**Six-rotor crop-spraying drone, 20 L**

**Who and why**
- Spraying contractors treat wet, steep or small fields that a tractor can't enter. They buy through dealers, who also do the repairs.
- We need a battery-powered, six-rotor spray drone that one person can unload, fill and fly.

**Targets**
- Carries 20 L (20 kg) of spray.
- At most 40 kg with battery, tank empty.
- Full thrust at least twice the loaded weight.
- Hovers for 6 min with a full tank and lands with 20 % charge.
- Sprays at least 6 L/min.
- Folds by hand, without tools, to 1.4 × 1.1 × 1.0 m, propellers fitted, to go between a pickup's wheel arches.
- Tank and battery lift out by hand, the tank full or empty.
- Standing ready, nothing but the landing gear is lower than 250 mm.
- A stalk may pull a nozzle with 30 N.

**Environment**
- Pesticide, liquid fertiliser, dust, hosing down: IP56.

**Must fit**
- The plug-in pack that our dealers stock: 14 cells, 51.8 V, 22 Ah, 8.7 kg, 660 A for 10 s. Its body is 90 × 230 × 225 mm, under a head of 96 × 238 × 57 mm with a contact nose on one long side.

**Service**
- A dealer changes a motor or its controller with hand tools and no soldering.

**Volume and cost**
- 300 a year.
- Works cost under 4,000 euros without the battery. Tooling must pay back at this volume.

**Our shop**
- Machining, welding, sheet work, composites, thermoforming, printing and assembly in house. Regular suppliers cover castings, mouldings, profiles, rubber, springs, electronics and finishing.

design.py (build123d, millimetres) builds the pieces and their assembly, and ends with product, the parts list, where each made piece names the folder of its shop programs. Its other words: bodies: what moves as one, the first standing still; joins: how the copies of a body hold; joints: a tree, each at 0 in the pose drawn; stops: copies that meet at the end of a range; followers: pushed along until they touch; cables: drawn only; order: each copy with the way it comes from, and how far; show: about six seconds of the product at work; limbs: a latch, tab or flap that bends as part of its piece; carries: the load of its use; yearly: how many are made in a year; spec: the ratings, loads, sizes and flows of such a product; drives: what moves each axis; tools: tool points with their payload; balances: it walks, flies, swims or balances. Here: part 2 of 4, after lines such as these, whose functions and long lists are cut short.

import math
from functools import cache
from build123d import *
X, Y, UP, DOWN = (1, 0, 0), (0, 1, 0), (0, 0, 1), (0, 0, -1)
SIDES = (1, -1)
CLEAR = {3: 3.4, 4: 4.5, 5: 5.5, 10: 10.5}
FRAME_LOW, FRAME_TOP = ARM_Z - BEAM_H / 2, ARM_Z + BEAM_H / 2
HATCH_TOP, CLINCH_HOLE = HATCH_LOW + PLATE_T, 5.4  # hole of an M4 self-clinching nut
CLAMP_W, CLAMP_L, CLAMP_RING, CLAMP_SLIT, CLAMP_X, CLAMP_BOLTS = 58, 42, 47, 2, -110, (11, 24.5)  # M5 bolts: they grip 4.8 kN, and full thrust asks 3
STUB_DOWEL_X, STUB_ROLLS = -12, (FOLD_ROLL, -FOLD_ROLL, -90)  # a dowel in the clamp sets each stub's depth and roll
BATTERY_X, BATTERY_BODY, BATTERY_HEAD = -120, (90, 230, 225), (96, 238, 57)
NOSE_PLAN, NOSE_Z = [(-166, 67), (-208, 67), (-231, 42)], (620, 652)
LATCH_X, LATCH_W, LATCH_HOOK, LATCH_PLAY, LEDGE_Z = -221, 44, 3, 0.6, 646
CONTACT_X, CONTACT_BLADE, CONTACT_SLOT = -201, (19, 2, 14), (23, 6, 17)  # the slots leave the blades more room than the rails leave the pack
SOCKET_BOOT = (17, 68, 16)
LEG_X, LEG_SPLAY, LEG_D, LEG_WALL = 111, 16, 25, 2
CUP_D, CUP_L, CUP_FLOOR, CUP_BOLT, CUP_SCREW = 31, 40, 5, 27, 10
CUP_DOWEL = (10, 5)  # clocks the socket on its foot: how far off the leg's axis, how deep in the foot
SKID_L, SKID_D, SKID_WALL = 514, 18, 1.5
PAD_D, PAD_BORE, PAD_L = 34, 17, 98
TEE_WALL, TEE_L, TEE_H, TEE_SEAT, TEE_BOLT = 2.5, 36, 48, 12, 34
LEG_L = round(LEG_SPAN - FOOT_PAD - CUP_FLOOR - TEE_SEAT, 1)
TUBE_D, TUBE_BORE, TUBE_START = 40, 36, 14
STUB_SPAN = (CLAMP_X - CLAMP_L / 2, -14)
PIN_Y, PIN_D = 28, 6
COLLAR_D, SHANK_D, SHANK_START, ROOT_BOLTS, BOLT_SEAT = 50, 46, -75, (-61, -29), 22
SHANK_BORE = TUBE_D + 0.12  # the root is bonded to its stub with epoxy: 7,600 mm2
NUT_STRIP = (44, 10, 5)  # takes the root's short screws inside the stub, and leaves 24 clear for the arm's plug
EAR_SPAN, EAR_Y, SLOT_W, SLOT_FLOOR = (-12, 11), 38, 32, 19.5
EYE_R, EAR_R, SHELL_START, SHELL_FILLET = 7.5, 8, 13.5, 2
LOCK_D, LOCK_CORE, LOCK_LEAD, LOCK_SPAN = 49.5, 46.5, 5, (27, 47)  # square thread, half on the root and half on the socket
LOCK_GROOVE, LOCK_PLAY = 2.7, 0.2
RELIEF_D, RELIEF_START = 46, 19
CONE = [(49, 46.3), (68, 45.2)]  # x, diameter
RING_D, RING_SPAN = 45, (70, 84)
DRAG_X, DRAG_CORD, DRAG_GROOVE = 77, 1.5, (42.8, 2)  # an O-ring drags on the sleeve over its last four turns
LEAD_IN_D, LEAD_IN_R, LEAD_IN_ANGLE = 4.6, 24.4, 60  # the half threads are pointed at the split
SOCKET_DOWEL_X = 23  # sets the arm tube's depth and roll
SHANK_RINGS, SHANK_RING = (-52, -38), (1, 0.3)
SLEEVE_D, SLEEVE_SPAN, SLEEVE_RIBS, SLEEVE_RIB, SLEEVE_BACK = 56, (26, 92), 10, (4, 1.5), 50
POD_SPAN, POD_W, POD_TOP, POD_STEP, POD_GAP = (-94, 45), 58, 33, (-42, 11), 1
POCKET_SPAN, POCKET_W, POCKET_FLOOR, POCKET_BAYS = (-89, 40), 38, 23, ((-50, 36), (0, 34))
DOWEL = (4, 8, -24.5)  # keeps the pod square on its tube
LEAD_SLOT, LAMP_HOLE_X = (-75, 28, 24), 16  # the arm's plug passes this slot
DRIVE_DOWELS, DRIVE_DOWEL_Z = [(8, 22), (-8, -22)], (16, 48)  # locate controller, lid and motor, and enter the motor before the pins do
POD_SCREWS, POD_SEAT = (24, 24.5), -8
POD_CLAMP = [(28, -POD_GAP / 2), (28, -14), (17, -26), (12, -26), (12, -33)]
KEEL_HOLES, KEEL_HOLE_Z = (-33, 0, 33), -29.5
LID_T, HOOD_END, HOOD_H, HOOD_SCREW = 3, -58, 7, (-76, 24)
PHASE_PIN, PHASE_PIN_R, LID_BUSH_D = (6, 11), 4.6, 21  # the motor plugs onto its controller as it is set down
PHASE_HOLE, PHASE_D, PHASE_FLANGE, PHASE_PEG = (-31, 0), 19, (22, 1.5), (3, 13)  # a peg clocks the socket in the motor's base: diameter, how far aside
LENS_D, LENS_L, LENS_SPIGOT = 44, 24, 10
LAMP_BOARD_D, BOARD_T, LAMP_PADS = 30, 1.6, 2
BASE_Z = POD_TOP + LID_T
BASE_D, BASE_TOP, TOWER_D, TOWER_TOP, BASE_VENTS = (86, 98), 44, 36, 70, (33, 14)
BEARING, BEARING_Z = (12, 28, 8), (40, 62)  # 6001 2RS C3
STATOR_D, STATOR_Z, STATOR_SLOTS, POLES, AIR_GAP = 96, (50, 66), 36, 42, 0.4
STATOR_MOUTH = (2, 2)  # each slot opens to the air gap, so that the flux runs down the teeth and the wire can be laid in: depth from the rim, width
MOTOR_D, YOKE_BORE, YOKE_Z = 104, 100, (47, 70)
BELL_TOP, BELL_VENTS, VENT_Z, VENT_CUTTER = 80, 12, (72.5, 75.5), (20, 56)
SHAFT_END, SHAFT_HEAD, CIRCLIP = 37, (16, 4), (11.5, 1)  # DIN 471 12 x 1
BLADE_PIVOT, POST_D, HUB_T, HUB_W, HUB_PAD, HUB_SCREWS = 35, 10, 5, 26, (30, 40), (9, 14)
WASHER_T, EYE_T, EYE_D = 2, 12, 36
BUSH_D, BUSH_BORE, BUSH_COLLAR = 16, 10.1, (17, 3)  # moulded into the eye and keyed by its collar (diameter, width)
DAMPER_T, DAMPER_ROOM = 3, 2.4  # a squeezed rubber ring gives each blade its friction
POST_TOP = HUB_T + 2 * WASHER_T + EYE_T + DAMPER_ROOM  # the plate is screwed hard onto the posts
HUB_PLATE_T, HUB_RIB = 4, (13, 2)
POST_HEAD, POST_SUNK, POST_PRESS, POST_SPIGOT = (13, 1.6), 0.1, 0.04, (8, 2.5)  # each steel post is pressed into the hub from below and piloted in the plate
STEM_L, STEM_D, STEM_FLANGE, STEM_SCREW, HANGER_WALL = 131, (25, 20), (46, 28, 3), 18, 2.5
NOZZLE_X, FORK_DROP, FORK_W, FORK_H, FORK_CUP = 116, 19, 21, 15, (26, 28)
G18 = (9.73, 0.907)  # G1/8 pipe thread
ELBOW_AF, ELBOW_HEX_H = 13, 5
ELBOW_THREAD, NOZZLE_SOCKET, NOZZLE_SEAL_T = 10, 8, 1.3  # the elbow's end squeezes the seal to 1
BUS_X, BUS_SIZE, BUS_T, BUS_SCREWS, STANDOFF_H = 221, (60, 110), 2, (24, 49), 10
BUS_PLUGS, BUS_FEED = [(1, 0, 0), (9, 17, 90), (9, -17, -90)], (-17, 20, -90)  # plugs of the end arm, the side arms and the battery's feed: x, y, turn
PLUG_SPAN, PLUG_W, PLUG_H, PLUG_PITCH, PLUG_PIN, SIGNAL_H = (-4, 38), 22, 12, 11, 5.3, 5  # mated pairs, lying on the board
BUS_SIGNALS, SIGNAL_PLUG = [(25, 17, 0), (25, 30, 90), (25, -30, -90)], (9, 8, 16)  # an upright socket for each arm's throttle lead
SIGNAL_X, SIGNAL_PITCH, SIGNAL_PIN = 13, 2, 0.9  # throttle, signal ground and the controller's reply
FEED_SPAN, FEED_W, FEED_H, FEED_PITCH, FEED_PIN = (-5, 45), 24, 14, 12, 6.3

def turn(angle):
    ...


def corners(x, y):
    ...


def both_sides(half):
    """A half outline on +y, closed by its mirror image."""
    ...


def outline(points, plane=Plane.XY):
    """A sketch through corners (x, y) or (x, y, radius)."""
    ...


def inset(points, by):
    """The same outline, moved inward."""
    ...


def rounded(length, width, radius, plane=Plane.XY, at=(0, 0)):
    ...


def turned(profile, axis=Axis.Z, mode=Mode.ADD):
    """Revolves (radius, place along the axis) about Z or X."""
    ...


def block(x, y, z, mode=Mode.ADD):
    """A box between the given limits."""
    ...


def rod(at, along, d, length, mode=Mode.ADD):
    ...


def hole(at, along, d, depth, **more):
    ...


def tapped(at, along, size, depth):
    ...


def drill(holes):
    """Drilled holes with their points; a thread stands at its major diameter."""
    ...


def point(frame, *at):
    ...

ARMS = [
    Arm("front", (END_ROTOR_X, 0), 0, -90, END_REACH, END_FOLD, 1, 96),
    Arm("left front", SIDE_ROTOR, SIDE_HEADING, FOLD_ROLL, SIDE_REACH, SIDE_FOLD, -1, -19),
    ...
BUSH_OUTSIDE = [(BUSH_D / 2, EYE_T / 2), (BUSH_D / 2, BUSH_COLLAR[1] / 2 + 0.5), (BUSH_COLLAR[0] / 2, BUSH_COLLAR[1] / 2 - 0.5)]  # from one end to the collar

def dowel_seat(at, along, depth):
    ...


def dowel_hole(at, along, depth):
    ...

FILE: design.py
def cross(z, d, across, along=(1, 0, 0)):
    """A hole right through a round piece that stands on z."""
    return hole([-across / 2 * along[0], -across / 2 * along[1], z], along, d, across + 1)


CUP_BORE = LEG_D + 0.15
CUP_HOLES = [cross(-CUP_BOLT, 4.2, CUP_D), dowel_hole((CUP_DOWEL[0], 0, 0), DOWN, CUP_FLOOR + 1)]  # the bolt lies fore and aft, where a landing bends the leg least


@cache
def make_leg_socket():
    with BuildPart() as cup:
        turned([(CLEAR[CUP_SCREW] / 2, 0), (CUP_D / 2 - 0.5, 0), (CUP_D / 2, -0.5), (CUP_D / 2, -CUP_L + 0.5), (CUP_D / 2 - 0.5, -CUP_L), (CUP_BORE / 2 + 0.5, -CUP_L), (CUP_BORE / 2, -CUP_L + 0.5),
                (CUP_BORE / 2, -CUP_FLOOR), (CLEAR[CUP_SCREW] / 2, -CUP_FLOOR)])
        drill(CUP_HOLES)
    return cup.part


LEG_HOLES = [cross(CUP_FLOOR - CUP_BOLT, 4.2, LEG_D), cross(-LEG_L + TEE_BOLT - TEE_SEAT, 3.2, LEG_D)]
SKID_HOLES = [cross(end * LEG_X, 3.2, SKID_D, (0, 1, 0)) for end in SIDES]


def tube(outside, inside, span, holes=()):
    with BuildPart() as body:
        rod((0, 0, span[0]), UP, outside, span[1] - span[0])
        Hole(inside / 2)
        if holes:
            drill(holes)
    return body.part


@cache
def make_leg():
    return tube(LEG_D, LEG_D - 2 * LEG_WALL, (-LEG_L, 0), LEG_HOLES)


@cache
def make_skid():
    return tube(SKID_D, SKID_D - 2 * SKID_WALL, (-SKID_L / 2, SKID_L / 2), SKID_HOLES)


@cache
def make_skid_pad():
    return tube(PAD_D, PAD_BORE, (-PAD_L / 2, PAD_L / 2))


TEE_D = (LEG_D + 2 * TEE_WALL, SKID_D + 2 * TEE_WALL)
TEE_HOLES = [cross(TEE_BOLT, 3.2, TEE_D[0]), cross(0, 3.2, TEE_D[1], (0, 1, 0))]


@cache
def tee_outside():
    with BuildPart() as tee:
        turned([(0, 0), (TEE_D[1] / 2 - 3, 0), (TEE_D[0] / 2, TEE_SEAT), (TEE_D[0] / 2, TEE_H, 1), (0, TEE_H)])
        turned([(0, -TEE_L / 2), (TEE_D[1] / 2, -TEE_L / 2 + 0.2, 0), (TEE_D[1] / 2, TEE_L / 2 - 0.2, 0), (0, TEE_L / 2)], Axis.X)
    return tee.part


@cache
def tee_cores(past=0):
    """The leg's socket, and the two halves of the skid's eye."""
    slope, leg, eye = math.tan(math.radians(0.6)), LEG_D / 2 + 0.12, SKID_D / 2 + 0.12
    with BuildPart() as socket:
        turned([(0, 4), (8.3, 4), (11, 9), (11.2, TEE_SEAT), (leg, TEE_SEAT), (leg + slope * (TEE_H + past - TEE_SEAT), TEE_H + past), (0, TEE_H + past)])
        Cylinder(TEE_D[1] / 2, TEE_L, rotation=(0, 90, 0), mode=Mode.SUBTRACT)
    return [socket.part] + [Solid.make_cone(eye, eye + slope * (TEE_L / 2 + past), TEE_L / 2 + past, Plane((0, 0, 0), z_dir=(end, 0, 0))) for end in SIDES]


@cache
def tee_blank():
    with BuildPart() as tee:
        add(tee_outside())
        add(tee_cores(), mode=Mode.SUBTRACT)
    return tee.part


@cache
def make_skid_tee():
    with BuildPart() as tee:
        add(tee_blank())
        drill(TEE_HOLES)
    return tee.part


# Fold

TROUGH_D, LEAD_BORE = TUBE_D + 0.06, TUBE_BORE
LOCK_PROFILE = [(RELIEF_D / 2, RELIEF_START), (RELIEF_D / 2, LOCK_SPAN[0]), (LOCK_D / 2, LOCK_SPAN[0]), (LOCK_D / 2, LOCK_SPAN[1]), *[(d / 2, x) for x, d in CONE]]
PIN_HOLE = hole((0, PIN_Y, COLLAR_D / 2), DOWN, PIN_D - 0.2, COLLAR_D + 4, ream=PIN_D + 0.02)
ROOT_HOLES = [hole((x, 0, SHANK_D / 2), DOWN, 4.2, SHANK_D + 1) for x in ROOT_BOLTS]
BOLT_FLATS = [(x, end * (BOLT_SEAT + 2)) for x in ROOT_BOLTS for end in SIDES]  # flats for the screws' heads
BOLT_FLAT_W = 10
SOCKET_HOLES = [{**PIN_HOLE, "ream": PIN_D + 0.05}, dowel_seat((SOCKET_DOWEL_X, RELIEF_D / 2, 0), (0, -1, 0), 7)]
# Seen along the pin: what the mill leaves of root and socket
EAR_TOP_Y = EAR_Y - 1
ROOT_SIDE = [(SHANK_START - 5, -30), (CONE[1][0] + 5, -30), (CONE[1][0] + 5, 0), (EAR_SPAN[1], 0, SHELL_FILLET), (EAR_SPAN[1], EAR_TOP_Y, EAR_R), (SHANK_START - 5, EAR_TOP_Y)]
TONGUE = [(SHELL_START, PIN_Y - EYE_R, SHELL_FILLET), (-EYE_R, PIN_Y - EYE_R, EYE_R - 0.2), (-EYE_R, PIN_Y + EYE_R, EYE_R - 0.2), (6, PIN_Y + EYE_R, 10), (RELIEF_START + 4, COLLAR_D / 2 + 1)]
SOCKET_SIDE = [(RING_SPAN[1] + 5, -30), (RING_SPAN[0], -30), (RING_SPAN[0], 0, SHELL_FILLET), (SHELL_START, 0), *TONGUE, (RING_SPAN[1] + 5, COLLAR_D / 2 + 1)]


@cache
def hinge_section(width, reach):
    """The drawn bar of a fold piece: a round with a rib toward the pin."""
    with BuildSketch(Plane.YZ) as section:
        Circle(COLLAR_D / 2)
        Rectangle(reach, width, align=(Align.MIN, Align.CENTER))
        Circle(LEAD_BORE / 2 - 1, mode=Mode.SUBTRACT)
    return section.sketch


LOCK_PHASE = 22  # middle of the male groove where it crosses +y


def lock_groove(inner, outer, phase):
    """The turns of a square groove, right-handed about x."""
    middle = (inner + outer) / 4
    with BuildPart() as one_turn:
        with BuildLine() as path:
            Helix(LOCK_LEAD, LOCK_LEAD, middle)
        with BuildSketch(Plane.XZ) as section, Locations((middle, 0)):
            Rectangle((outer - inner) / 2, LOCK_GROOVE)
        sweep(section.sketch, path.line, is_frenet=True)
    return [Plane.YZ.offset(phase + k * LOCK_LEAD).location * one_turn.part for k in range(6)]


def cut_lock_thread(inner, outer, phase):
    for turn_ in lock_groove(inner, outer, phase):
        add(turn_, mode=Mode.SUBTRACT)


LEAD_IN_DEPTH = LEAD_IN_D / 2 / math.tan(math.radians(LEAD_IN_ANGLE / 2))
LEAD_INS = [(LOCK_PHASE + (k - side / 4 + 0.5) * LOCK_LEAD, 0, side * LEAD_IN_R) for side, turns in ((1, range(1, 6)), (-1, range(5))) for k in turns]  # where the groove crosses the split


def point_thread_ends(into):
    add([Solid.make_cone(LEAD_IN_D / 2, 0, LEAD_IN_DEPTH, Plane(at, z_dir=into)) for at in LEAD_INS], mode=Mode.SUBTRACT)


def ring_groove(x, width, floor_d):
    turned([(floor_d / 2, x - width / 2), (COLLAR_D, x - width / 2), (COLLAR_D, x + width / 2), (floor_d / 2, x + width / 2)], Axis.X, Mode.SUBTRACT)


def tongue_room():
    return rounded(40, SLOT_W, 4.5, Plane((0, SLOT_FLOOR, 0), x_dir=(1, 0, 0), z_dir=(0, 1, 0)), (20 - EYE_R - 2.5, 0))


ROOT_BAR, SOCKET_BAR = (COLLAR_D, EAR_Y), (SLOT_W - 0.3, PIN_Y + EYE_R + 1)


@cache
def make_fold_root():
    with BuildPart() as root:
        extrude(hinge_section(*ROOT_BAR), 90, both=True)
        turned([(SHANK_BORE / 2 + 0.5, SHANK_START), (SHANK_D / 2 - 0.5, SHANK_START), (SHANK_D / 2, SHANK_START + 0.5), (SHANK_D / 2, EAR_SPAN[0]), (60, EAR_SPAN[0]), (60, RELIEF_START), *LOCK_PROFILE,
                (TROUGH_D / 2, CONE[1][0]), (TROUGH_D / 2, EAR_SPAN[1]), (LEAD_BORE / 2, EAR_SPAN[1]), (LEAD_BORE / 2, STUB_SPAN[1]), (SHANK_BORE / 2, STUB_SPAN[1]), (SHANK_BORE / 2, SHANK_START + 0.5)], Axis.X, Mode.INTERSECT)
        extrude(outline(ROOT_SIDE), COLLAR_D, both=True, mode=Mode.INTERSECT)
        block((EAR_SPAN[0], RELIEF_START), (SHANK_D / 2, EAR_Y), (-SLOT_W / 2, SLOT_W / 2), Mode.SUBTRACT)
        extrude(tongue_room(), EAR_Y, mode=Mode.SUBTRACT)
        cut_lock_thread(LOCK_CORE, LOCK_D + 1, LOCK_PHASE)
        point_thread_ends((0, -1, 0))
        for x in SHANK_RINGS:
            ring_groove(x, SHANK_RING[0], SHANK_D - 2 * SHANK_RING[1])
        with Locations(*[(x, 0, z) for x, z in BOLT_FLATS]):
            Box(BOLT_FLAT_W, SHANK_D, 4, mode=Mode.SUBTRACT)
        drill([PIN_HOLE, *ROOT_HOLES])
    return root.part


STRIP_SPAN = [sum(ROOT_BOLTS) / 2 + end * NUT_STRIP[0] / 2 for end in (-1, 1)]
STRIP_FACE = TUBE_BORE / 2 - NUT_STRIP[2]
STRIP_HOLES = [tapped((x, 0, STRIP_FACE), UP, 4, NUT_STRIP[2] + 2) for x in ROOT_BOLTS]


@cache
def nut_strip_section():
    with BuildSketch(Plane.YZ) as section:
        with Locations((0, STRIP_FACE)):
            RectangleRounded(NUT_STRIP[1], 2 * NUT_STRIP[2], 1.5, align=(Align.CENTER, Align.MIN))
        Circle(TUBE_BORE / 2 - 0.02, mode=Mode.INTERSECT)
    return section.sketch


@cache
def make_nut_strip():
    """Lies against the stub's wall, so that a screw clamps that wall alone and none crosses the bore"""
    with BuildPart() as strip:
        extrude(nut_strip_section().moved(Pos(STRIP_SPAN[0], 0, 0)), NUT_STRIP[0])
        drill(STRIP_HOLES)
    return strip.part


@cache
def make_fold_socket():
    with BuildPart() as socket:
        extrude(hinge_section(*SOCKET_BAR), 90, both=True)
        turned([(TROUGH_D / 2, -EYE_R - 1), (60, -EYE_R - 1), (60, RELIEF_START), *LOCK_PROFILE, (RING_D / 2, RING_SPAN[0]), (RING_D / 2, RING_SPAN[1] - 0.4), (RING_D / 2 - 0.4, RING_SPAN[1]),
                (TROUGH_D / 2 + 0.3, RING_SPAN[1]), (TROUGH_D / 2, RING_SPAN[1] - 0.3)], Axis.X, Mode.INTERSECT)
        extrude(outline(SOCKET_SIDE), COLLAR_D, both=True, mode=Mode.INTERSECT)
        cut_lock_thread(LOCK_CORE, LOCK_D + 1, LOCK_PHASE)
        point_thread_ends(Y)
        ring_groove(DRAG_X, DRAG_GROOVE[1], DRAG_GROOVE[0])
        drill(SOCKET_HOLES)
    return socket.part


@cache
def sleeve_section():
    with BuildSketch(Plane.YZ) as section:
        Circle(SLEEVE_D / 2)
        with PolarLocations(SLEEVE_D / 2, SLEEVE_RIBS):
            RectangleRounded(2 * SLEEVE_RIB[1], SLEEVE_RIB[0], 1)
        Circle(TUBE_D / 2 - 1, mode=Mode.SUBTRACT)
    return section.sketch


SLEEVE_RELIEF, SLEEVE_LIP = (45.5, 53), 86
SLEEVE_THREAD = (LOCK_CORE + 2 * LOCK_PLAY, LOCK_D + 2 * LOCK_PLAY)
SLEEVE_PHASE = LOCK_PHASE + LOCK_LEAD / 2 + 0.15  # drawn tight: the flanks that face outward bear
SLEEVE_CONE = (CONE[0][1] + (CONE[1][1] - CONE[0][1]) * (SLEEVE_RELIEF[1] - CONE[0][0]) / (CONE[1][0] - CONE[0][0]), CONE[1][1])
SLEEVE_OUTSIDE = [(SLEEVE_D / 2 - 1, SLEEVE_SPAN[0]), (SLEEVE_D / 2 + 2, SLEEVE_SPAN[0] + 3), (SLEEVE_D / 2 + 2, 80), (SLEEVE_D / 2 - 1, 84), (TUBE_D / 2 + 3, SLEEVE_SPAN[1])]
SLEEVE_INSIDE = [(TUBE_D / 2 + 0.3, SLEEVE_SPAN[1]), (TUBE_D / 2 + 0.3, SLEEVE_LIP), (SLEEVE_CONE[1] / 2, SLEEVE_LIP), (SLEEVE_CONE[1] / 2, CONE[1][0]), (SLEEVE_CONE[0] / 2, SLEEVE_RELIEF[1]),
                 *[(SLEEVE_THREAD[1] / 2 + 0.2, x) for x in reversed(SLEEVE_RELIEF)], (SLEEVE_THREAD[0] / 2, SLEEVE_RELIEF[0]), (SLEEVE_THREAD[0] / 2, SLEEVE_SPAN[0] + 2), (SLEEVE_THREAD[0] / 2 + 2, SLEEVE_SPAN[0])]


@cache
def make_lock_sleeve():
    with BuildPart() as sleeve:
        extrude(sleeve_section(), 100)
        turned(SLEEVE_OUTSIDE + SLEEVE_INSIDE, Axis.X, Mode.INTERSECT)
        cut_lock_thread(SLEEVE_THREAD[0] - 0.4, SLEEVE_THREAD[1], SLEEVE_PHASE - LOCK_LEAD)
    return sleeve.part


# Drive pod

def saddled(points):
    with BuildSketch(Plane.YZ) as section:
        add(outline([*points, *[(-y, z, *r) for y, z, *r in reversed(points)]]))
        Circle(TUBE_D / 2, mode=Mode.SUBTRACT)
    return section.sketch


@cache
def pod_section():
    return saddled([(POD_W / 2, POD_GAP / 2), (POD_W / 2, POD_TOP)])


@cache
def pod_clamp_section():
    return saddled(POD_CLAMP)


HOOD_POINTS = [(HOOD_SCREW[0], side * HOOD_SCREW[1]) for side in SIDES]
POD_HOLES = [*[hole((x, y, POD_TOP), DOWN, CLEAR[4], POD_TOP + 1) for x, y in corners(*POD_SCREWS)], hole((LAMP_HOLE_X, 0, POCKET_FLOOR), DOWN, 8, 7),
             *[tapped((x, y, POD_TOP), DOWN, 3, 8) for x, y in HOOD_POINTS], *[{**dowel_seat((x, y, POCKET_FLOOR), DOWN, POCKET_FLOOR - DRIVE_DOWEL_Z[0] + 1), "angle": 180} for x, y in DRIVE_DOWELS]]


def lead_slot(z):
    return rounded(*LEAD_SLOT[1:], 6, Plane.XY.offset(z), (LEAD_SLOT[0], 0))


def pod_pocket():
    """Room for the speed controller, with bays between the screws."""
    with BuildSketch(Plane.XY.offset(POCKET_FLOOR)) as pocket:
        with Locations((sum(POCKET_SPAN) / 2, 0)):
            Rectangle(POCKET_SPAN[1] - POCKET_SPAN[0], POCKET_W)
        for x, length in POCKET_BAYS:
            with Locations((x, 0)):
                Rectangle(length, POD_W - 4)
        fillet([v for v in pocket.vertices() if abs(v.Y) > POCKET_W / 2 + 1 or min(abs(v.X - x) for x in POCKET_SPAN) < 0.01], 5.5)
    return pocket.sketch


@cache
def make_pod():
    with BuildPart() as pod:
        extrude(pod_section(), 100, both=True)
        block(POD_SPAN, (-POD_W, POD_W), (0, POD_TOP), Mode.INTERSECT)
        block((POD_SPAN[0], POD_STEP[0]), (-POD_W, POD_W), (0, POD_STEP[1]), Mode.SUBTRACT)
        extrude(pod_pocket(), POD_TOP, mode=Mode.SUBTRACT)
        extrude(lead_slot(0), POD_TOP, mode=Mode.SUBTRACT)
        drill(POD_HOLES)
    return pod.part


POD_BOTTOM = POD_CLAMP[-1][1]
POD_CLAMP_BORES = [hole((x, y, POD_BOTTOM), UP, 8, POD_SEAT - POD_BOTTOM, angle=180) for x, y in corners(*POD_SCREWS)]
POD_CLAMP_HOLES = [*[hole((x, y, 0), DOWN, CLEAR[4], 10) for x, y in corners(*POD_SCREWS)], *[tapped((end * STEM_SCREW, 0, POD_BOTTOM), UP, 3, 8) for end in SIDES],
                   dowel_seat((0, 0, 1 - TUBE_D / 2), DOWN, 2 - DOWEL[2] - TUBE_D / 2),
                   *[hole((x, side * POD_CLAMP[0][0], POD_SEAT), (0, -side, 0), 3, 4) for x in (-8, 8, 37) for side in SIDES],
                   *[hole((x, side * POD_CLAMP[-1][0], KEEL_HOLE_Z), (0, -side, 0), 3.5, 4) for x in KEEL_HOLES for side in SIDES]]


@cache
def make_pod_clamp():
    with BuildPart() as cap:
        extrude(pod_clamp_section(), 100, both=True)
        block((POD_STEP[0], POD_SPAN[1]), (-POD_W, POD_W), (POD_BOTTOM, 0), Mode.INTERSECT)
        drill(POD_CLAMP_BORES + POD_CLAMP_HOLES)
    return cap.part


LID_HOLES = [*[hole((x, y, LID_T), DOWN, CLEAR[4], LID_T + 1) for x, y in corners(*POD_SCREWS)], hole((*PHASE_HOLE, LID_T), DOWN, LID_BUSH_D, LID_T + 1),
             *[hole((x, y, LID_T + HOOD_H), DOWN, CLEAR[3], LID_T + HOOD_H + 1) for x, y in HOOD_POINTS], *[hole((x, y, LID_T), DOWN, DOWEL[0] + 0.1, LID_T + 1) for x, y in DRIVE_DOWELS]]


def hood_room():
    return rounded(HOOD_END - POCKET_SPAN[0] - 3, POCKET_W, 6, at=((HOOD_END + POCKET_SPAN[0] - 3) / 2, 0))


def lid_plan():
    return rounded(POD_SPAN[1] - POD_SPAN[0], POD_W, 2, at=(sum(POD_SPAN) / 2, 0))

@cache
def make_pod_lid():
    with BuildPart() as lid:
        extrude(lid_plan(), LID_T + HOOD_H)
        block((HOOD_END, POD_SPAN[1]), (-POD_W, POD_W), (LID_T, LID_T + HOOD_H), Mode.SUBTRACT)
        extrude(hood_room(), HOOD_H + 1, mode=Mode.SUBTRACT)
        drill(LID_HOLES)
    return lid.part


LENS_RIBS, LENS_WALL = 8, 2


@cache
def make_lamp_lens():
    """Drawn along z from the tube's end."""
    spigot, dome = TUBE_BORE / 2 - 0.15, TUBE_BORE / 2 - 1
    with BuildPart() as lens:
        turned([(0, LENS_L), (dome - 0.6, LENS_L, 4), (dome, 2.5), (LENS_D / 2 - 0.1, 2.5), (LENS_D / 2, 0), (spigot, 0), (spigot - 0.1, -LENS_SPIGOT), (spigot - LENS_WALL, -LENS_SPIGOT),
                (LAMP_BOARD_D / 2 + 0.3, -2), (LAMP_BOARD_D / 2 - 0.8, -2), (dome - 0.6 - LENS_WALL - 0.7, LENS_L - LENS_WALL, 2), (0, LENS_L - LENS_WALL)])
        with BuildPart(mode=Mode.PRIVATE) as rib:
            loft([rounded(length, width, 0.5, Plane.XY.offset(z), (dome - 1.5 + length / 2, 0)) for z, length, width in ((2, 6, 2.4), (LENS_L - 5, 5, 1.7))])
        with PolarLocations(0, LENS_RIBS):
            add(rib.part)
    return lens.part


@cache
def make_lamp_board():
    with BuildPart() as board:
        Cylinder(LAMP_BOARD_D / 2, BOARD_T, align=(Align.CENTER, Align.CENTER, Align.MIN))
    return board.part


# Motor

BASE_HOLES = [*[tapped((x, y, BASE_Z), UP, 4, BASE_TOP - BASE_Z + 1.5) for x, y in corners(*POD_SCREWS)],
              *[hole((BASE_VENTS[0] * c, BASE_VENTS[0] * s, BASE_Z), UP, BASE_VENTS[1], BASE_TOP - BASE_Z + 1) for c, s in map(turn, (0, 90, 270))],
              hole((*PHASE_HOLE, BASE_Z), UP, PHASE_D - 0.3, BASE_TOP - BASE_Z + 1, ream=PHASE_D), hole((PHASE_HOLE[0], PHASE_PEG[1], BASE_Z), UP, PHASE_PEG[0], BASE_TOP - BASE_Z + 1),
              *[dowel_hole((x, y, BASE_Z), UP, BASE_TOP - BASE_Z + 1) for x, y in DRIVE_DOWELS]]
TOWER_BORE, TOWER_STEP = 24, 39
BASE_OUTSIDE = [(BASE_D[0] / 2, BASE_Z), (BASE_D[1] / 2, BASE_TOP - 1.5), (BASE_D[1] / 2, BASE_TOP), (TOWER_STEP / 2, BASE_TOP), (TOWER_STEP / 2, STATOR_Z[0]), (TOWER_D / 2 - 0.02, STATOR_Z[0]),
                (TOWER_D / 2 - 0.02, TOWER_TOP - 0.5), (TOWER_D / 2 - 0.52, TOWER_TOP)]
SEAT_R = (BEARING[1] + 0.02) / 2  # 28 H7: the outer rings slide in, with retaining compound
BASE_INSIDE = [(SEAT_R + 0.4, TOWER_TOP), (SEAT_R, TOWER_TOP - 0.4), (SEAT_R, BEARING_Z[1]), (TOWER_BORE / 2, BEARING_Z[1]), (TOWER_BORE / 2, BEARING_Z[0] + BEARING[2]),
               (SEAT_R, BEARING_Z[0] + BEARING[2]), (SEAT_R, BASE_Z + 0.4), (SEAT_R + 0.4, BASE_Z)]


@cache
def make_motor_base():
    with BuildPart() as base:
        turned(BASE_OUTSIDE + BASE_INSIDE)
        drill(BASE_HOLES)
    return base.part


@cache
def make_motor_yoke():
    low, high = YOKE_Z
    with BuildPart() as yoke:
        turned([(YOKE_BORE / 2, low), (MOTOR_D / 2 - 0.4, low), (MOTOR_D / 2, low + 0.4), (MOTOR_D / 2, high), (YOKE_BORE / 2 + 0.4, high), (YOKE_BORE / 2, high - 0.4)])
    return yoke.part


BELL_RIM, BELL_SPIGOT, BELL_CEILING, BELL_BOSS = 96, 66.5, 77, [(22, 72), (8, 72), (8, TOWER_TOP)]
SPIGOT_D = YOKE_BORE + 0.08  # straight-knurled: the yoke drives the bell through it
BELL_HOLES = [tapped((x, y, BELL_TOP), DOWN, 4, 9.5) for x, y in corners(*HUB_SCREWS)]


@cache
def make_motor_bell():
    spigot = SPIGOT_D / 2
    with BuildPart() as bell:
        turned([(BEARING[0] / 2, BELL_TOP), (MOTOR_D / 2 - 2, BELL_TOP), (MOTOR_D / 2, BELL_TOP - 2), (MOTOR_D / 2, YOKE_Z[1]), (spigot, YOKE_Z[1]), (spigot, BELL_SPIGOT + 0.4), (spigot - 0.4, BELL_SPIGOT),
                (BELL_RIM / 2, BELL_SPIGOT), (BELL_RIM / 2, BELL_CEILING), (BELL_BOSS[0][0], BELL_CEILING), *BELL_BOSS, (BEARING[0] / 2, TOWER_TOP)])
        with Locations((0, 0, sum(VENT_Z) / 2)), PolarLocations(VENT_CUTTER[1], BELL_VENTS):
            Cylinder(VENT_CUTTER[0] / 2, VENT_Z[1] - VENT_Z[0], mode=Mode.SUBTRACT)
        drill(BELL_HOLES)
    return bell.part


SHAFT_FITS = (BEARING[0] + 0.04, BEARING[0] + 0.005)  # in the bell, in the bearings (k5)
END_FLOAT = 0.2
GROOVE_Z = (BEARING_Z[0] - END_FLOAT - CIRCLIP[1] - 0.1, BEARING_Z[0] - END_FLOAT)


@cache
def make_motor_shaft():
    press, slip, head, top = SHAFT_FITS[0] / 2, SHAFT_FITS[1] / 2, SHAFT_HEAD[0] / 2 - 0.02, BELL_TOP + SHAFT_HEAD[1]
    with BuildPart() as shaft:
        turned([(0, top), (head - 0.5, top), (head, top - 0.5), (head, BELL_TOP), (press, BELL_TOP), (press, TOWER_TOP + 1), (slip, TOWER_TOP + 0.5), (slip, GROOVE_Z[1]), (CIRCLIP[0] / 2, GROOVE_Z[1]),
                (CIRCLIP[0] / 2, GROOVE_Z[0]), (slip, GROOVE_Z[0]), (slip, SHAFT_END + 0.5), (slip - 0.5, SHAFT_END), (0, SHAFT_END)])
    return shaft.part


# Propeller hub

PIVOTS = [(end * BLADE_PIVOT, 0) for end in SIDES]
HUB_HOLES = [*[hole((x, y, HUB_T), DOWN, CLEAR[4], HUB_T + 1) for x, y in corners(*HUB_SCREWS)], hole((0, 0, HUB_T), DOWN, SHAFT_HEAD[0] - 0.2, HUB_T + 2, ream=SHAFT_HEAD[0] + 0.04),  # pilot on the shaft's head
             *[hole((x, y, HUB_T), DOWN, POST_D - 0.2, HUB_T + 2, ream=POST_D) for x, y in PIVOTS]]
HUB_SINKS = [hole((x, y, 0), UP, POST_HEAD[0] + 0.5, POST_HEAD[1], angle=180) for x, y in PIVOTS]
HUB_PLATE_SEATS = [hole((x, y, 0), UP, POST_SPIGOT[0] - 0.1, POST_SPIGOT[1] + 1.2, angle=180, ream=POST_SPIGOT[0] + 0.02) for x, y in PIVOTS]
POST_END = POST_TOP + POST_SPIGOT[1]
POST_HOLES = [tapped((0, 0, POST_END), DOWN, 5, 9)]
POST_FITS = (POST_D + POST_PRESS, POST_D, POST_SPIGOT[0] - 0.03)  # in the hub, in the blade's bush, in the plate
HUB_PLATE_HOLES = [hole((x, y, HUB_PLATE_T + HUB_RIB[1]), DOWN, CLEAR[5], HUB_PLATE_T + HUB_RIB[1] + 1) for x, y in PIVOTS]


@cache
def hub_plan():
    with BuildSketch() as plan:
        SlotCenterToCenter(2 * BLADE_PIVOT, HUB_W)
        x, y = HUB_PAD[0] / 2, HUB_PAD[1] / 2
        add(outline(both_sides([(-x - 14, HUB_W / 2), (-x - 4, HUB_W / 2, 8), (-x + 2, y, 5), (x - 2, y, 5), (x + 4, HUB_W / 2, 8), (x + 14, HUB_W / 2)])))
    return plan.sketch


@cache
def make_hub():
    with BuildPart() as hub:
        extrude(hub_plan(), HUB_T)
        drill(HUB_HOLES + HUB_SINKS)
    return hub.part


@cache
def make_blade_post():
    """Solid steel, borne at both ends: at 4000 rpm it bends at 140 MPa, half way up, where it has no notch"""
    (press, journal, spigot), head = (d / 2 for d in POST_FITS), POST_HEAD[0] / 2
    with BuildPart() as post:
        turned([(0, POST_SUNK), (head, POST_SUNK), (head, POST_HEAD[1]), (press, POST_HEAD[1]), (press, HUB_T), (journal, HUB_T + 0.5), (journal, POST_TOP - 0.2), (journal - 0.2, POST_TOP),
                (spigot, POST_TOP), (spigot, POST_END - 0.4), (spigot - 0.4, POST_END), (0, POST_END)])
        drill(POST_HOLES)
    return post.part


@cache
def hub_plate_plan():
    with BuildSketch() as plan:
        SlotCenterToCenter(2 * BLADE_PIVOT, HUB_W)
        for side in SIDES:
            add(outline([(-26, side * 15), (-16, side * 9.5, 12), (16, side * 9.5, 12), (26, side * 15)]), mode=Mode.SUBTRACT)
    return plan.sketch


@cache
def hub_rib_plan():
    with BuildSketch() as plan:
        SlotCenterToCenter(2 * BLADE_PIVOT, HUB_RIB[0])
    return plan.sketch


@cache
def make_hub_plate():
    with BuildPart() as plate:
        extrude(hub_plate_plan(), HUB_PLATE_T)
        extrude(hub_rib_plan(), HUB_PLATE_T + HUB_RIB[1])
        drill(HUB_PLATE_HOLES + HUB_PLATE_SEATS)
    return plate.part


# Nozzle hanger. The stem hangs from z = 0; the fork's floor lies at z = 0 under the stem.

@cache
def make_hanger_stem():
    top, foot = STEM_D[0] / 2, STEM_D[1] / 2
    with BuildPart() as stem:
        extrude(rounded(*STEM_FLANGE[:2], 8), -STEM_FLANGE[2])
        turned([(0, -1), (top, -1), (foot, -STEM_L, 1), (0, -STEM_L)])
        turned([(0, 0), (top - HANGER_WALL, 0), (foot - HANGER_WALL, 3 - STEM_L, 1), (CLEAR[5] / 2, 3 - STEM_L), (CLEAR[5] / 2, -STEM_L), (0, -STEM_L)], mode=Mode.SUBTRACT)
        with Locations(*[(end * STEM_SCREW, 0) for end in SIDES]):
            Hole(CLEAR[3] / 2)
    return stem.part


FORK_FLOOR, FORK_KNEE, FORK_DRAFT, NOZZLE_HOLE = 3, (16, NOZZLE_X - 14), 1.5, 10.2


def fork_level(low, high):
    """What lies between two heights over the fork's floor, which drops toward the nozzles."""
    line = [(-NOZZLE_X - 40, -FORK_DROP), (-FORK_KNEE[1], -FORK_DROP), (-FORK_KNEE[0], 0), (FORK_KNEE[0], 0), (FORK_KNEE[1], -FORK_DROP), (NOZZLE_X + 40, -FORK_DROP)]
    with BuildPart() as band:
        extrude(outline([(x, z + low) for x, z in line] + [(x, z + high) for x, z in reversed(line)], Plane.XZ), 60, both=True)
    return band.part


@cache
def fork_room(wall):
    """The fork's channel and cup, outside or, with wall, inside; both open upward, and the mould parts at the channel's rim."""
    slope, low, high = math.tan(math.radians(FORK_DRAFT)), -FORK_DROP - FORK_FLOOR, FORK_CUP[1] + 20
    cup, rim, top = FORK_CUP[0] / 2, FORK_H - FORK_FLOOR, FORK_CUP[1] - FORK_FLOOR
    with BuildPart() as body:
        ends = [FORK_W - 2 * wall + 2 * slope * z for z in (low, high)]
        loft([rounded(2 * NOZZLE_X + width + 2, width, width / 2 - 0.5, Plane.XY.offset(z)) for width, z in zip(ends, (low, high))], ruled=True)
        add(fork_level(0 if wall else -FORK_FLOOR, 100 if wall else rim), mode=Mode.INTERSECT)
        if wall:
            turned([(0, -5), (cup + 0.6, -5), (cup, rim), (cup, high), (0, high)], mode=Mode.SUBTRACT)
            turned([(0, 0), (STEM_D[1] / 2 + 0.1, 0), (STEM_D[1] / 2 + 0.1 + slope * high, high), (0, high)])
        else:
            turned([(0, -FORK_FLOOR), (cup - slope * FORK_H, -FORK_FLOOR), (cup, rim), (cup + slope * (rim - top), top), (0, top)])
    return body.part


@cache
def make_hanger_fork():
    with BuildPart() as fork:
        add(fork_room(0))
        add(fork_room(HANGER_WALL), mode=Mode.SUBTRACT)
        for x, side in corners(NOZZLE_X, 1):  # cheeks that hold the elbow's hexagon while the nozzle is screwed on
            loft([rounded(9 - 2 * lean, 2 - 2 * lean, 0.4, Plane.XY.offset(z - FORK_DROP), (x, side * (ELBOW_AF / 2 + 1.1))) for z, lean in ((-0.5, 0), (ELBOW_HEX_H, 0.08))], ruled=True)
        Hole(CLEAR[5] / 2)
        with Locations(*[(end * NOZZLE_X, 0) for end in SIDES]):
            Hole(NOZZLE_HOLE / 2)
    return fork.part


def on_board(x, y, angle):
    return Location((x, y, 0), (0, 0, angle))


PLUG_HOLES = [[tuple(point(on_board(*plug), 0, side * PLUG_PITCH / 2, 0)[:2]) for side in SIDES] for plug in BUS_PLUGS]
FEED_HOLES = [tuple(point(on_board(*BUS_FEED), 0, side * FEED_PITCH / 2, 0)[:2]) for side in SIDES]
PLUG_WAYS = [[tuple(point(on_board(*plug), SIGNAL_X + k * SIGNAL_PITCH, 0, 0)[:2]) for k in (-1, 0, 1)] for plug in BUS_PLUGS]
SIGNAL_WAYS = [[tuple(point(on_board(*plug), k * SIGNAL_PITCH, 0, 0)[:2]) for k in (-1, 0, 1)] for plug in BUS_SIGNALS]


@cache
def make_bus_board():
    """The power distribution board of one bay"""
    with BuildPart() as board:
        extrude(rounded(*BUS_SIZE, 4), BUS_T)
        for d, points in ((3.2, corners(*BUS_SCREWS)), (FEED_PIN, FEED_HOLES), *[(PLUG_PIN, pair) for pair in PLUG_HOLES], *[(SIGNAL_PIN, row) for row in PLUG_WAYS + SIGNAL_WAYS]):
            with Locations(*points):
                Hole(d / 2)
    return board.part


# Bought parts

HEADS = {"ISO4762": {3: (5.5, 3), 4: (7, 4), 5: (8.5, 5), 10: (16, 10)}, "ISO7380": {3: (5.7, 1.65), 4: (7.6, 2.2), 5: (9.5, 2.75)}}
NUTS = {3: (5.5, 2.4, 4), 4: (7, 3.2, 5), 5: (8, 4.7, 6.2)}


def key_socket(top, d, depth):
    with BuildSketch(Plane.XY.offset(top)) as socket:
        RegularPolygon(d / 2, 6, major_radius=False)
    extrude(socket.sketch, -depth, mode=Mode.SUBTRACT)


@cache
def make_screw(standard, d, length):
    shank = [(0, -length), (0.39 * d, -length), (d / 2, -length + 0.11 * d)]
    with BuildPart() as screw:
        if standard == "ISO10642":
            turned([*shank, (d / 2, -0.62 * d), (1.12 * d, 0), (0, 0)])
            key_socket(0, 0.62 * d, 0.44 * d)
        else:
            across, high = HEADS[standard][d]
            crown = [(across / 2, 0.9 * high), (0.45 * across, high)] if standard == "ISO4762" else [(across / 2, 0.15 * high), (0.45 * across, 0.42 * high), (0.2 * across, high)]
            turned([*shank, (d / 2, 0), (across / 2, 0), *crown, (0, high)])
            key_socket(high, d * (0.77 if standard == "ISO4762" else 0.6), 0.55 * high)
    return screw.part


def hexagon(across, low, high):
    with BuildSketch(Plane.XY.offset(low)) as flats:
        RegularPolygon(across / 2, 6, major_radius=False)
    extrude(flats.sketch, high - low)


@cache
def make_lock_nut(d):
    across, metal, high = NUTS[d]
    with BuildPart() as nut:
        hexagon(across, 0, metal)
        turned([(0, metal), (0.47 * across, metal), (0.4 * across, high), (0, high)])
        Hole(d / 2)
    return nut.part


@cache
def make_clinch_nut():
    with BuildPart() as nut:
        turned([(2, -0.9), (CLINCH_HOLE / 2, -0.9), (CLINCH_HOLE / 2, 0), (3.95, 0), (3.95, 2), (2, 2)])
    return nut.part


@cache
def make_fold_pin():
    """Shoulder screw 6 x 50, M5."""
    with BuildPart() as pin:
        turned([(0, 4.5), (4.6, 4.5), (5, 4.1), (5, 0), (PIN_D / 2 - 0.01, 0), (PIN_D / 2 - 0.01, -COLLAR_D), (2.5, -COLLAR_D), (2.5, -COLLAR_D - 9.5), (0, -COLLAR_D - 9.5)])
        key_socket(4.5, 3, 2.5)
    return pin.part


@cache
def make_stub_tube():
    with BuildPart() as stub:
        turned([(r, x) for r, x in ((TUBE_BORE / 2, STUB_SPAN[0]), (TUBE_D / 2, STUB_SPAN[0]), (TUBE_D / 2, STUB_SPAN[1]), (TUBE_BORE / 2, STUB_SPAN[1]))], Axis.X)
        drill(ROOT_HOLES)
        for c, s in map(turn, STUB_ROLLS):
            rod((CLAMP_X + STUB_DOWEL_X, 0, 0), (0, s, c), DOWEL[0] + 0.05, TUBE_D, Mode.SUBTRACT)
    return stub.part


@cache
def make_arm_tube(reach):
    """Drawn about the rotor's axis, with the slot for the leads under the pod, and a dowel hole for each roll of the arms that it fits."""
    with BuildPart() as arm:
        turned([(TUBE_BORE / 2, TUBE_START - reach), (TUBE_D / 2, TUBE_START - reach), (TUBE_D / 2, POD_SPAN[1]), (TUBE_BORE / 2, POD_SPAN[1])], Axis.X)
        extrude(lead_slot(0), TUBE_D, mode=Mode.SUBTRACT)
        rod((LAMP_HOLE_X, 0, 0), UP, 8, TUBE_D, Mode.SUBTRACT)
        rod((0, 0, 0), DOWN, DOWEL[0] + 0.05, TUBE_D, Mode.SUBTRACT)
        for roll in sorted({a.roll for a in ARMS if a.reach == reach}):
            rod((SOCKET_DOWEL_X - reach, 0, 0), (0, *turn(roll)), DOWEL[0] + 0.05, TUBE_D, Mode.SUBTRACT)
    return arm.part


@cache
def make_dowel(length=DOWEL[1]):
    with BuildPart() as pin:
        Cylinder(DOWEL[0] / 2, length, align=(Align.CENTER, Align.CENTER, Align.MIN))
        chamfer(pin.edges().filter_by(GeomType.CIRCLE), 0.4)
    return pin.part


@cache
def make_sleeve_o_ring():
    """Drawn as stretched into its groove."""
    with BuildPart() as ring:
        Torus((DRAG_GROOVE[0] + DRAG_CORD) / 2, DRAG_CORD / 2)
    return ring.part


HOSE_D, BRANCH_D, MAIN_D, MAIN_BORE = 8, 6, 12, 8
HOSE_Z = -TUBE_D / 2 - 1.3 - HOSE_D / 2 - 0.2


@cache
def make_hose_band():
    """A strap round the arm, with an eye beneath for the hose."""
    with BuildPart() as band:
        with BuildSketch(Plane.YZ):
            Circle(TUBE_D / 2 + 1.3)
            with Locations((0, HOSE_Z)):
                Circle(HOSE_D / 2 + 1.5)
                Circle(HOSE_D / 2 + 0.2, mode=Mode.SUBTRACT)
                with Locations((0, -HOSE_D / 2 - 4)):
                    Rectangle(5, 6)
            Circle(TUBE_D / 2, mode=Mode.SUBTRACT)
        extrude(amount=3.8, both=True)
    return band.part


@cache
def make_stator_core():
    """A stack of insulated 0.2 mm laminations, wound with 8 turns a tooth in three parallel paths, in star"""
    with BuildPart() as core:
        with BuildSketch(Plane.XY.offset(STATOR_Z[0])):
            Circle(STATOR_D / 2)
            with PolarLocations(42, STATOR_SLOTS):
                Rectangle(9, 3.6, mode=Mode.SUBTRACT)
            with PolarLocations(STATOR_D / 2, STATOR_SLOTS):
                Rectangle(2 * STATOR_MOUTH[0], STATOR_MOUTH[1], mode=Mode.SUBTRACT)
            with PolarLocations(27, 6, 0):
                Circle(6.5, mode=Mode.SUBTRACT)
            Circle(TOWER_D / 2, mode=Mode.SUBTRACT)
        extrude(amount=STATOR_Z[1] - STATOR_Z[0])
    return core.part


@cache
def make_stator_winding():
    with BuildPart() as coils:
        for face, out in zip(STATOR_Z, (-4, 4)):
            turned([(37, face), (46.5, face), (46.5, face + out, 2), (37, face + out, 2)])
        with Locations((0, 0, sum(STATOR_Z) / 2)), PolarLocations(42, STATOR_SLOTS):
            Box(8.6, 3.2, STATOR_Z[1] - STATOR_Z[0])
    return coils.part


@cache
def make_magnet_ring():
    inner = STATOR_D / 2 + AIR_GAP
    with BuildPart() as ring:
        with BuildSketch(Plane.XY.offset(STATOR_Z[0])):
            Circle(YOKE_BORE / 2 - 0.02)
            Circle(inner, mode=Mode.SUBTRACT)
            with PolarLocations(inner, POLES):
                Rectangle(2, 0.8, mode=Mode.SUBTRACT)
        extrude(amount=STATOR_Z[1] - STATOR_Z[0])
    return ring.part


@cache
def make_bearing_inner():
    return tube(17.1, BEARING[0], (0, BEARING[2]))


@cache
def make_bearing_outer():
    return tube(BEARING[1], 17.5, (0, BEARING[2]))


@cache
def make_circlip():
    inner, lug, width, plier_hole, lug_w, gap = CIRCLIP[0] / 2, 3.3, 1.8, 1.7, 3.4, 3.3
    across = (gap + lug_w) / 2
    with BuildPart() as ring:
        with BuildSketch() as flat:
            with Locations((0, 0.2 * width)):
                Circle(inner + 0.8 * width)
            with Locations((-across, -0.6 * inner), (across, -0.6 * inner)):
                Rectangle(lug_w, inner + lug, align=(Align.CENTER, Align.MAX))
            Circle(inner + lug, mode=Mode.INTERSECT)
            Circle(inner, mode=Mode.SUBTRACT)
            Rectangle(gap, inner + 2 * lug, align=(Align.CENTER, Align.MAX), mode=Mode.SUBTRACT)
            fillet(flat.vertices(), 0.15 * width)
            down = math.sqrt((inner + lug - plier_hole) ** 2 - across ** 2)
            with Locations((-across, -down), (across, -down)):
                Circle(plier_hole / 2, mode=Mode.SUBTRACT)
        extrude(amount=CIRCLIP[1])
    return ring.part


@cache
def make_blade_washer():
    return tube(20, 10.5, (0, WASHER_T))


@cache
def make_blade_damper():
    return tube(20, 10.5, (0, DAMPER_T))


@cache
def make_blade_bush():
    """It spreads the post's load round the eye and takes the washers' pressure"""
    half = [(BUSH_BORE / 2, EYE_T / 2 - 0.5), (BUSH_BORE / 2 + 0.5, EYE_T / 2), *BUSH_OUTSIDE]
    with BuildPart() as bush:
        turned([*half, *[(r, -z) for r, z in reversed(half)]])
    return bush.part


CONTROLLER_SPAN, CONTROLLER_H = (-54, 38), 6
PHASE_PINS = [(PHASE_HOLE[0] + PHASE_PIN_R * c, PHASE_PIN_R * s) for c, s in map(turn, (0, 120, 240))]


@cache
def make_motor_controller():
    """Potted 120 A board with its transistors, capacitors and three upright phase pins; its two ears go over the pod's dowels."""
    with BuildPart() as board:
        extrude(rounded(CONTROLLER_SPAN[1] - CONTROLLER_SPAN[0], POCKET_W - 2, 6, at=(sum(CONTROLLER_SPAN) / 2, 0)), CONTROLLER_H)
        extrude(rounded(POCKET_BAYS[1][1] - 6, POD_W - 5, 4), CONTROLLER_H)
        with Locations(*DRIVE_DOWELS):
            Hole(DOWEL[0] / 2 + 0.04)
        with Locations((4, 0, CONTROLLER_H)), GridLocations(9, 12, 4, 3):
            Box(6, 8, 3)
        with Locations((29, 0, CONTROLLER_H - 1)):
            Cylinder(4.5, 28, rotation=(90, 0, 0))
        pin, high = PHASE_PIN[0] / 2, PHASE_PIN[1]
        with BuildPart(mode=Mode.PRIVATE) as bullet:
            turned([(0, 0), (pin, 0), (pin, high - 2), (pin - 1.2, high), (0, high)])
        with Locations(*[(x, y, CONTROLLER_H) for x, y in PHASE_PINS]):
            add(bullet.part)
    return board.part


@cache
def make_phase_socket():
    """Comes crimped to the winding's three ends, drops into the motor's base with the stator, and reaches down through the pod's lid."""
    r, low, (flange, thick), (x, y) = PHASE_D / 2 - 0.03, POCKET_FLOOR + CONTROLLER_H + 1, PHASE_FLANGE, PHASE_HOLE
    with BuildPart() as socket:
        with BuildPart(mode=Mode.PRIVATE) as shell:
            turned([(0, low), (r - 0.8, low), (r, low + 1.5), (r, BASE_TOP), (flange / 2, BASE_TOP), (flange / 2, BASE_TOP + thick), (0, BASE_TOP + thick)])
        with Locations(PHASE_HOLE):
            add(shell.part)
        block((x - PHASE_PEG[0], x + PHASE_PEG[0]), (y, PHASE_PEG[1] + PHASE_PEG[0]), (BASE_TOP, BASE_TOP + thick))
        rod((x, PHASE_PEG[1], BASE_TOP), DOWN, PHASE_PEG[0] - 0.04, 5)
        for x, y in PHASE_PINS:
            rod((x, y, low), UP, *PHASE_PIN, Mode.SUBTRACT)
    return socket.part


@cache
def make_nozzle_body():
    """Hangs from z = 0; its anti-drip valve points to +x."""
    with BuildPart() as body:
        turned([(0, 0), (8.5, 0), (8.5, -11), (7, -13), (7, -19), (9.5, -22), (9.5, -44), (9, -44), (9, -54), (0, -54)])
        with BuildPart(mode=Mode.PRIVATE) as valve:
            turned([(0, 0), (9, 0), (9, 13), (14, 15), (14, 29, 2), (5, 30), (4.5, 41, 1), (0, 41)], Axis.X)
            for angle in range(0, 180, 45):
                with Locations((22, 0, 0)):
                    Box(12, 31, 3, rotation=(angle, 0, 0))
        with Locations((0, 0, -30)):
            add(valve.part)
        rod((0, 0, 0), DOWN, G18[0], NOZZLE_SOCKET, Mode.SUBTRACT)
        Hole(2)
    return body.part


@cache
def make_nozzle_cap():
    """Screw cap with its fan tip."""
    with BuildPart() as cap:
        turned([(9, -45), (13.5, -45, 1), (13.5, -59, 2), (8, -66), (4, -67), (3.5, -73, 1), (0.6, -73), (0.6, -68), (2, -66), (2, -54), (9, -54)])
        with Locations((0, 0, -53)), PolarLocations(14.5, 2, 90):
            Box(6, 3, 14)
    return cap.part


@cache
def make_swivel_washer():
    return tube(10, 5.3, (0, 1))


@cache
def make_nozzle_seal():
    return tube(9, 5, (0, NOZZLE_SEAL_T))


ELBOW_AXIS, ELBOW_REACH = 14, 21


@cache
def make_elbow():
    """Swivelling push-in elbow, G1/8 to 6 mm hose."""
    with BuildPart() as elbow:
        rod((0, 0, 0), DOWN, G18[0], ELBOW_THREAD)
        hexagon(ELBOW_AF, 0, ELBOW_HEX_H)
        rod((0, 0, ELBOW_HEX_H), UP, 11, ELBOW_AXIS - ELBOW_HEX_H)
        turned_body = Solid.make_cylinder(6.4, ELBOW_REACH + 6.4, Plane((-6.4, 0, ELBOW_AXIS), z_dir=(1, 0, 0)))
        add(turned_body.fillet(2, turned_body.edges().filter_by(GeomType.CIRCLE)))
        rod((0, 0, ELBOW_AXIS), DOWN, 4, 30, Mode.SUBTRACT)
        rod((-2, 0, ELBOW_AXIS), (1, 0, 0), BRANCH_D, 30, Mode.SUBTRACT)
    return elbow.part


HOSE_TEE_D, HOSE_TEE_REACH = 13, 20
TEE_OFF, TIE_Z = (FORK_CUP[0] + HOSE_TEE_D) / 2, FORK_H - FORK_FLOOR + 0.2  # tied to the fork's cup, just above the channel
TEE_Z = TIE_Z - HOSE_TEE_D / 2


@cache
def make_hose_tee():
    """Push-in tee, 8 mm from above and 6 mm to each side."""
    with BuildPart() as tee:
        rod((-HOSE_TEE_REACH, 0, 0), (1, 0, 0), HOSE_TEE_D - 1, 2 * HOSE_TEE_REACH)
        rod((0, 0, 0), UP, HOSE_TEE_D, HOSE_TEE_REACH)
        rod((-HOSE_TEE_REACH, 0, 0), (1, 0, 0), BRANCH_D, 2 * HOSE_TEE_REACH, Mode.SUBTRACT)
        rod((0, 0, 4), UP, HOSE_D, HOSE_TEE_REACH, Mode.SUBTRACT)
        rod((0, 0, 0), UP, 5, 5, Mode.SUBTRACT)
    return tee.part


@cache
def make_tee_tie():
    cup = FORK_CUP[0] / 2
    with BuildPart() as tie:
        for grow, mode in ((1.2, Mode.ADD), (0, Mode.SUBTRACT)):
            lean = math.asin((cup - HOSE_TEE_D / 2) / TEE_OFF)
            c, s = math.cos(lean), math.sin(lean)
            with BuildSketch():
                Circle(cup + grow)
                with Locations((0, TEE_OFF)):
                    Circle(HOSE_TEE_D / 2 + grow)
                add(outline([(side * r * c, y + r * s) for side, r, y in ((1, cup + grow, 0), (1, HOSE_TEE_D / 2 + grow, TEE_OFF), (-1, HOSE_TEE_D / 2 + grow, TEE_OFF), (-1, cup + grow, 0))]))
            extrude(amount=3.6, mode=mode)
    return tie.part


BATTERY_TOP = FRAME_TOP + BATTERY_HEAD[2]
BLADES_Y, SOCKET_TOP, BOOT_LOW = (-27, -9, 9, 27), NOSE_Z[0] - 0.5, HATCH_TOP - SOCKET_BOOT[2]  # the rails carry the pack, not its socket
ANCHOR_Y, ANCHOR_W, NOSE_SCREWS, LID_SEAM = 88, 28, (-174, 60), (14, 1, 0.7)  # the seam: how far down, width, depth
LID_NOTCH, NOSE_SEAM, SIDE_CHANNEL = (12, 8, 26), 10, (44, 190, 2)


@cache
def make_battery():
    (length, width, high), (head_l, head_w, head_h) = BATTERY_BODY, BATTERY_HEAD
    with BuildPart() as pack:
        extrude(rounded(length, width, 7, Plane.XY.offset(FRAME_TOP), (BATTERY_X, 0)), -high)
        fillet(pack.edges().group_by(Axis.Z)[0], 4)
        x0, x1, y = BATTERY_X - head_l / 2, BATTERY_X + head_l / 2, head_w / 2
        head = both_sides([(x0, y, 4), (x1, y, 4)])
        extrude(outline(head, Plane.XY.offset(FRAME_TOP)), head_h)
        seam = Plane.XY.offset(BATTERY_TOP - LID_SEAM[0])
        extrude(outline(inset(head, -0.5), seam) - outline(inset(head, LID_SEAM[2]), seam), LID_SEAM[1], mode=Mode.SUBTRACT)
        extrude(outline(both_sides([NOSE_PLAN[0], *[(*p, 4) for p in NOSE_PLAN[1:]]]), Plane.XY.offset(NOSE_Z[0])), NOSE_Z[1] - NOSE_Z[0])
        chamfer([e for e in pack.edges() if abs(e.center().Z - BATTERY_TOP) < 0.01], 0.8)
        for cx, cy in corners(head_l / 2, y):  # a notch at each corner, down to a screw of the lid
            extrude(rounded(2 * LID_NOTCH[0], 2 * LID_NOTCH[1], 3, Plane.XY.offset(BATTERY_TOP), (BATTERY_X + cx, cy)), -LID_NOTCH[2], mode=Mode.SUBTRACT)
            rod((BATTERY_X + cx - math.copysign(LID_NOTCH[0] / 2, cx), cy - math.copysign(LID_NOTCH[1] / 2, cy), BATTERY_TOP - LID_NOTCH[2]), UP, 5.5, 2)
        nose, seam = both_sides([(*p, 4) for p in [(BATTERY_X, NOSE_PLAN[0][1]), *NOSE_PLAN[1:]]]), Plane.XY.offset(NOSE_Z[1] - NOSE_SEAM)
        extrude(outline(inset(nose, -0.5), seam) - outline(inset(nose, LID_SEAM[2]), seam) - outline(inset(head, -0.5), seam), LID_SEAM[1], mode=Mode.SUBTRACT)  # seam of the nose's lid
        extrude(rounded(120, 26, 3, Plane.YZ.offset(x1), (0, BATTERY_TOP - 32)), -0.5, mode=Mode.SUBTRACT)  # seat of the rating label
        for side in SIDES:
            rod((NOSE_PLAN[-1][0], side * (LATCH_W / 2 + 7), NOSE_Z[1] - 5), X, 4, 1.5, Mode.SUBTRACT)  # screws beside the latch
            extrude(rounded(*SIDE_CHANNEL[:2], 4, Plane.XZ.offset(side * width / 2), (BATTERY_X, FRAME_TOP - high / 2)), SIDE_CHANNEL[2], both=True, mode=Mode.SUBTRACT)
            extrude(rounded(ANCHOR_W, ANCHOR_W, 2, Plane.XY.offset(BATTERY_TOP), (BATTERY_X, side * ANCHOR_Y)), 6)  # strap anchors, with sunk tops
            extrude(rounded(ANCHOR_W - 7, ANCHOR_W - 7, 1, Plane.XY.offset(BATTERY_TOP + 6), (BATTERY_X, side * ANCHOR_Y)), -0.8, mode=Mode.SUBTRACT)
            rod((NOSE_SCREWS[0], side * NOSE_SCREWS[1], NOSE_Z[1]), DOWN, 7, 2.5, Mode.SUBTRACT)  # screws of the nose's lid
            rod((NOSE_SCREWS[0], side * NOSE_SCREWS[1], NOSE_Z[1] - 2.5), UP, 5.5, 2)
            block((BATTERY_X + side * length / 2, BATTERY_X + side * (length / 2 - 1.5)), (-95, 95), (FRAME_TOP - high + 18, FRAME_TOP - 62), Mode.SUBTRACT)  # sunk panels
        block((BATTERY_X + 17, BATTERY_X + 39), (-33, 33), (BATTERY_TOP - 1, BATTERY_TOP), Mode.SUBTRACT)  # seat of the gauge
        add(make_battery_strap(), mode=Mode.SUBTRACT)
        extrude(rounded(17, 170, 2, Plane.XY.offset(BATTERY_TOP), (BATTERY_X - 33, 0)), -0.5, mode=Mode.SUBTRACT)  # seats of the labels
        extrude(rounded(10, 26, 1.5, Plane.XY.offset(NOSE_Z[1]), (-192, 0)), -0.5, mode=Mode.SUBTRACT)
        back, front = LATCH_X - 20, LATCH_X + 0.5  # notch for the latch, with a lead-in below and a ledge above
        notch = [(back, NOSE_Z[0]), (front + 2, NOSE_Z[0]), (front, NOSE_Z[0] + 4), (front, LEDGE_Z), (front + LATCH_HOOK + 0.5, LEDGE_Z), (front + LATCH_HOOK + 0.5, NOSE_Z[1]), (back, NOSE_Z[1])]
        extrude(outline(notch, Plane.XZ), LATCH_W / 2 + 1.5, both=True, mode=Mode.SUBTRACT)
        with Locations(*[(CONTACT_X, y, NOSE_Z[0]) for y in BLADES_Y]):
            Box(*CONTACT_SLOT, align=(Align.CENTER, Align.CENTER, Align.MIN), mode=Mode.SUBTRACT)
    return pack.part


@cache
def make_battery_strap():
    with BuildPart() as strap:
        with BuildSketch(Plane.YZ.offset(BATTERY_X)):
            with BuildLine():
                over = ThreePointArc((-74, BATTERY_TOP + 6), (0, BATTERY_TOP + 27), (74, BATTERY_TOP + 6))
                under = ThreePointArc((-74, BATTERY_TOP + 0.5), (0, BATTERY_TOP + 21), (74, BATTERY_TOP + 0.5))
                Line(over @ 0, under @ 0)
                Line(over @ 1, under @ 1)
            make_face()
        extrude(amount=11, both=True)
        for side in SIDES:  # tongues with T heads, shut in under the anchors
            block((BATTERY_X - 7, BATTERY_X + 7), (side * 73, side * 92), (BATTERY_TOP + 1, BATTERY_TOP + 4))
            block((BATTERY_X - 11, BATTERY_X + 11), (side * 90, side * 97), (BATTERY_TOP + 1, BATTERY_TOP + 4))
    return strap.part


@cache
def make_battery_gauge():
    with BuildPart() as gauge:
        block((BATTERY_X + 17, BATTERY_X + 39), (-33, 33), (BATTERY_TOP - 1, BATTERY_TOP + 0.4))
        rod((BATTERY_X + 28, 21, BATTERY_TOP), UP, 10, 1.2)
        with Locations((BATTERY_X + 28, -8, BATTERY_TOP + 0.4)), GridLocations(0, 10, 1, 4):
            Box(8, 2, 1)
    return gauge.part

@cache
def make_battery_contact():
    """A sprung fork with a flared mouth; its back is pressed into the slot"""
    (length, width, high), strip, pinch = CONTACT_SLOT, 0.5, CONTACT_BLADE[1] / 2 - 0.2
    width += 0.06  # interference
    inside = [(width / 2 - strip - 0.2, 1), (pinch, 5), (pinch, 8), (width / 2 - strip, high - 3), (width / 2 - strip, high - strip)]
    half = [*reversed(inside), *[(y + strip, z) for y, z in inside[:-1]], (width / 2, high)]
    with BuildPart() as fork:
        extrude(outline([*half, *[(-y, z) for y, z in reversed(half)]], Plane.YZ), length / 2, both=True)
    return fork.part


LATCH_BACK, LATCH_STEM_W, LATCH_AXLE = LATCH_X - 8, 16, (3, 26)
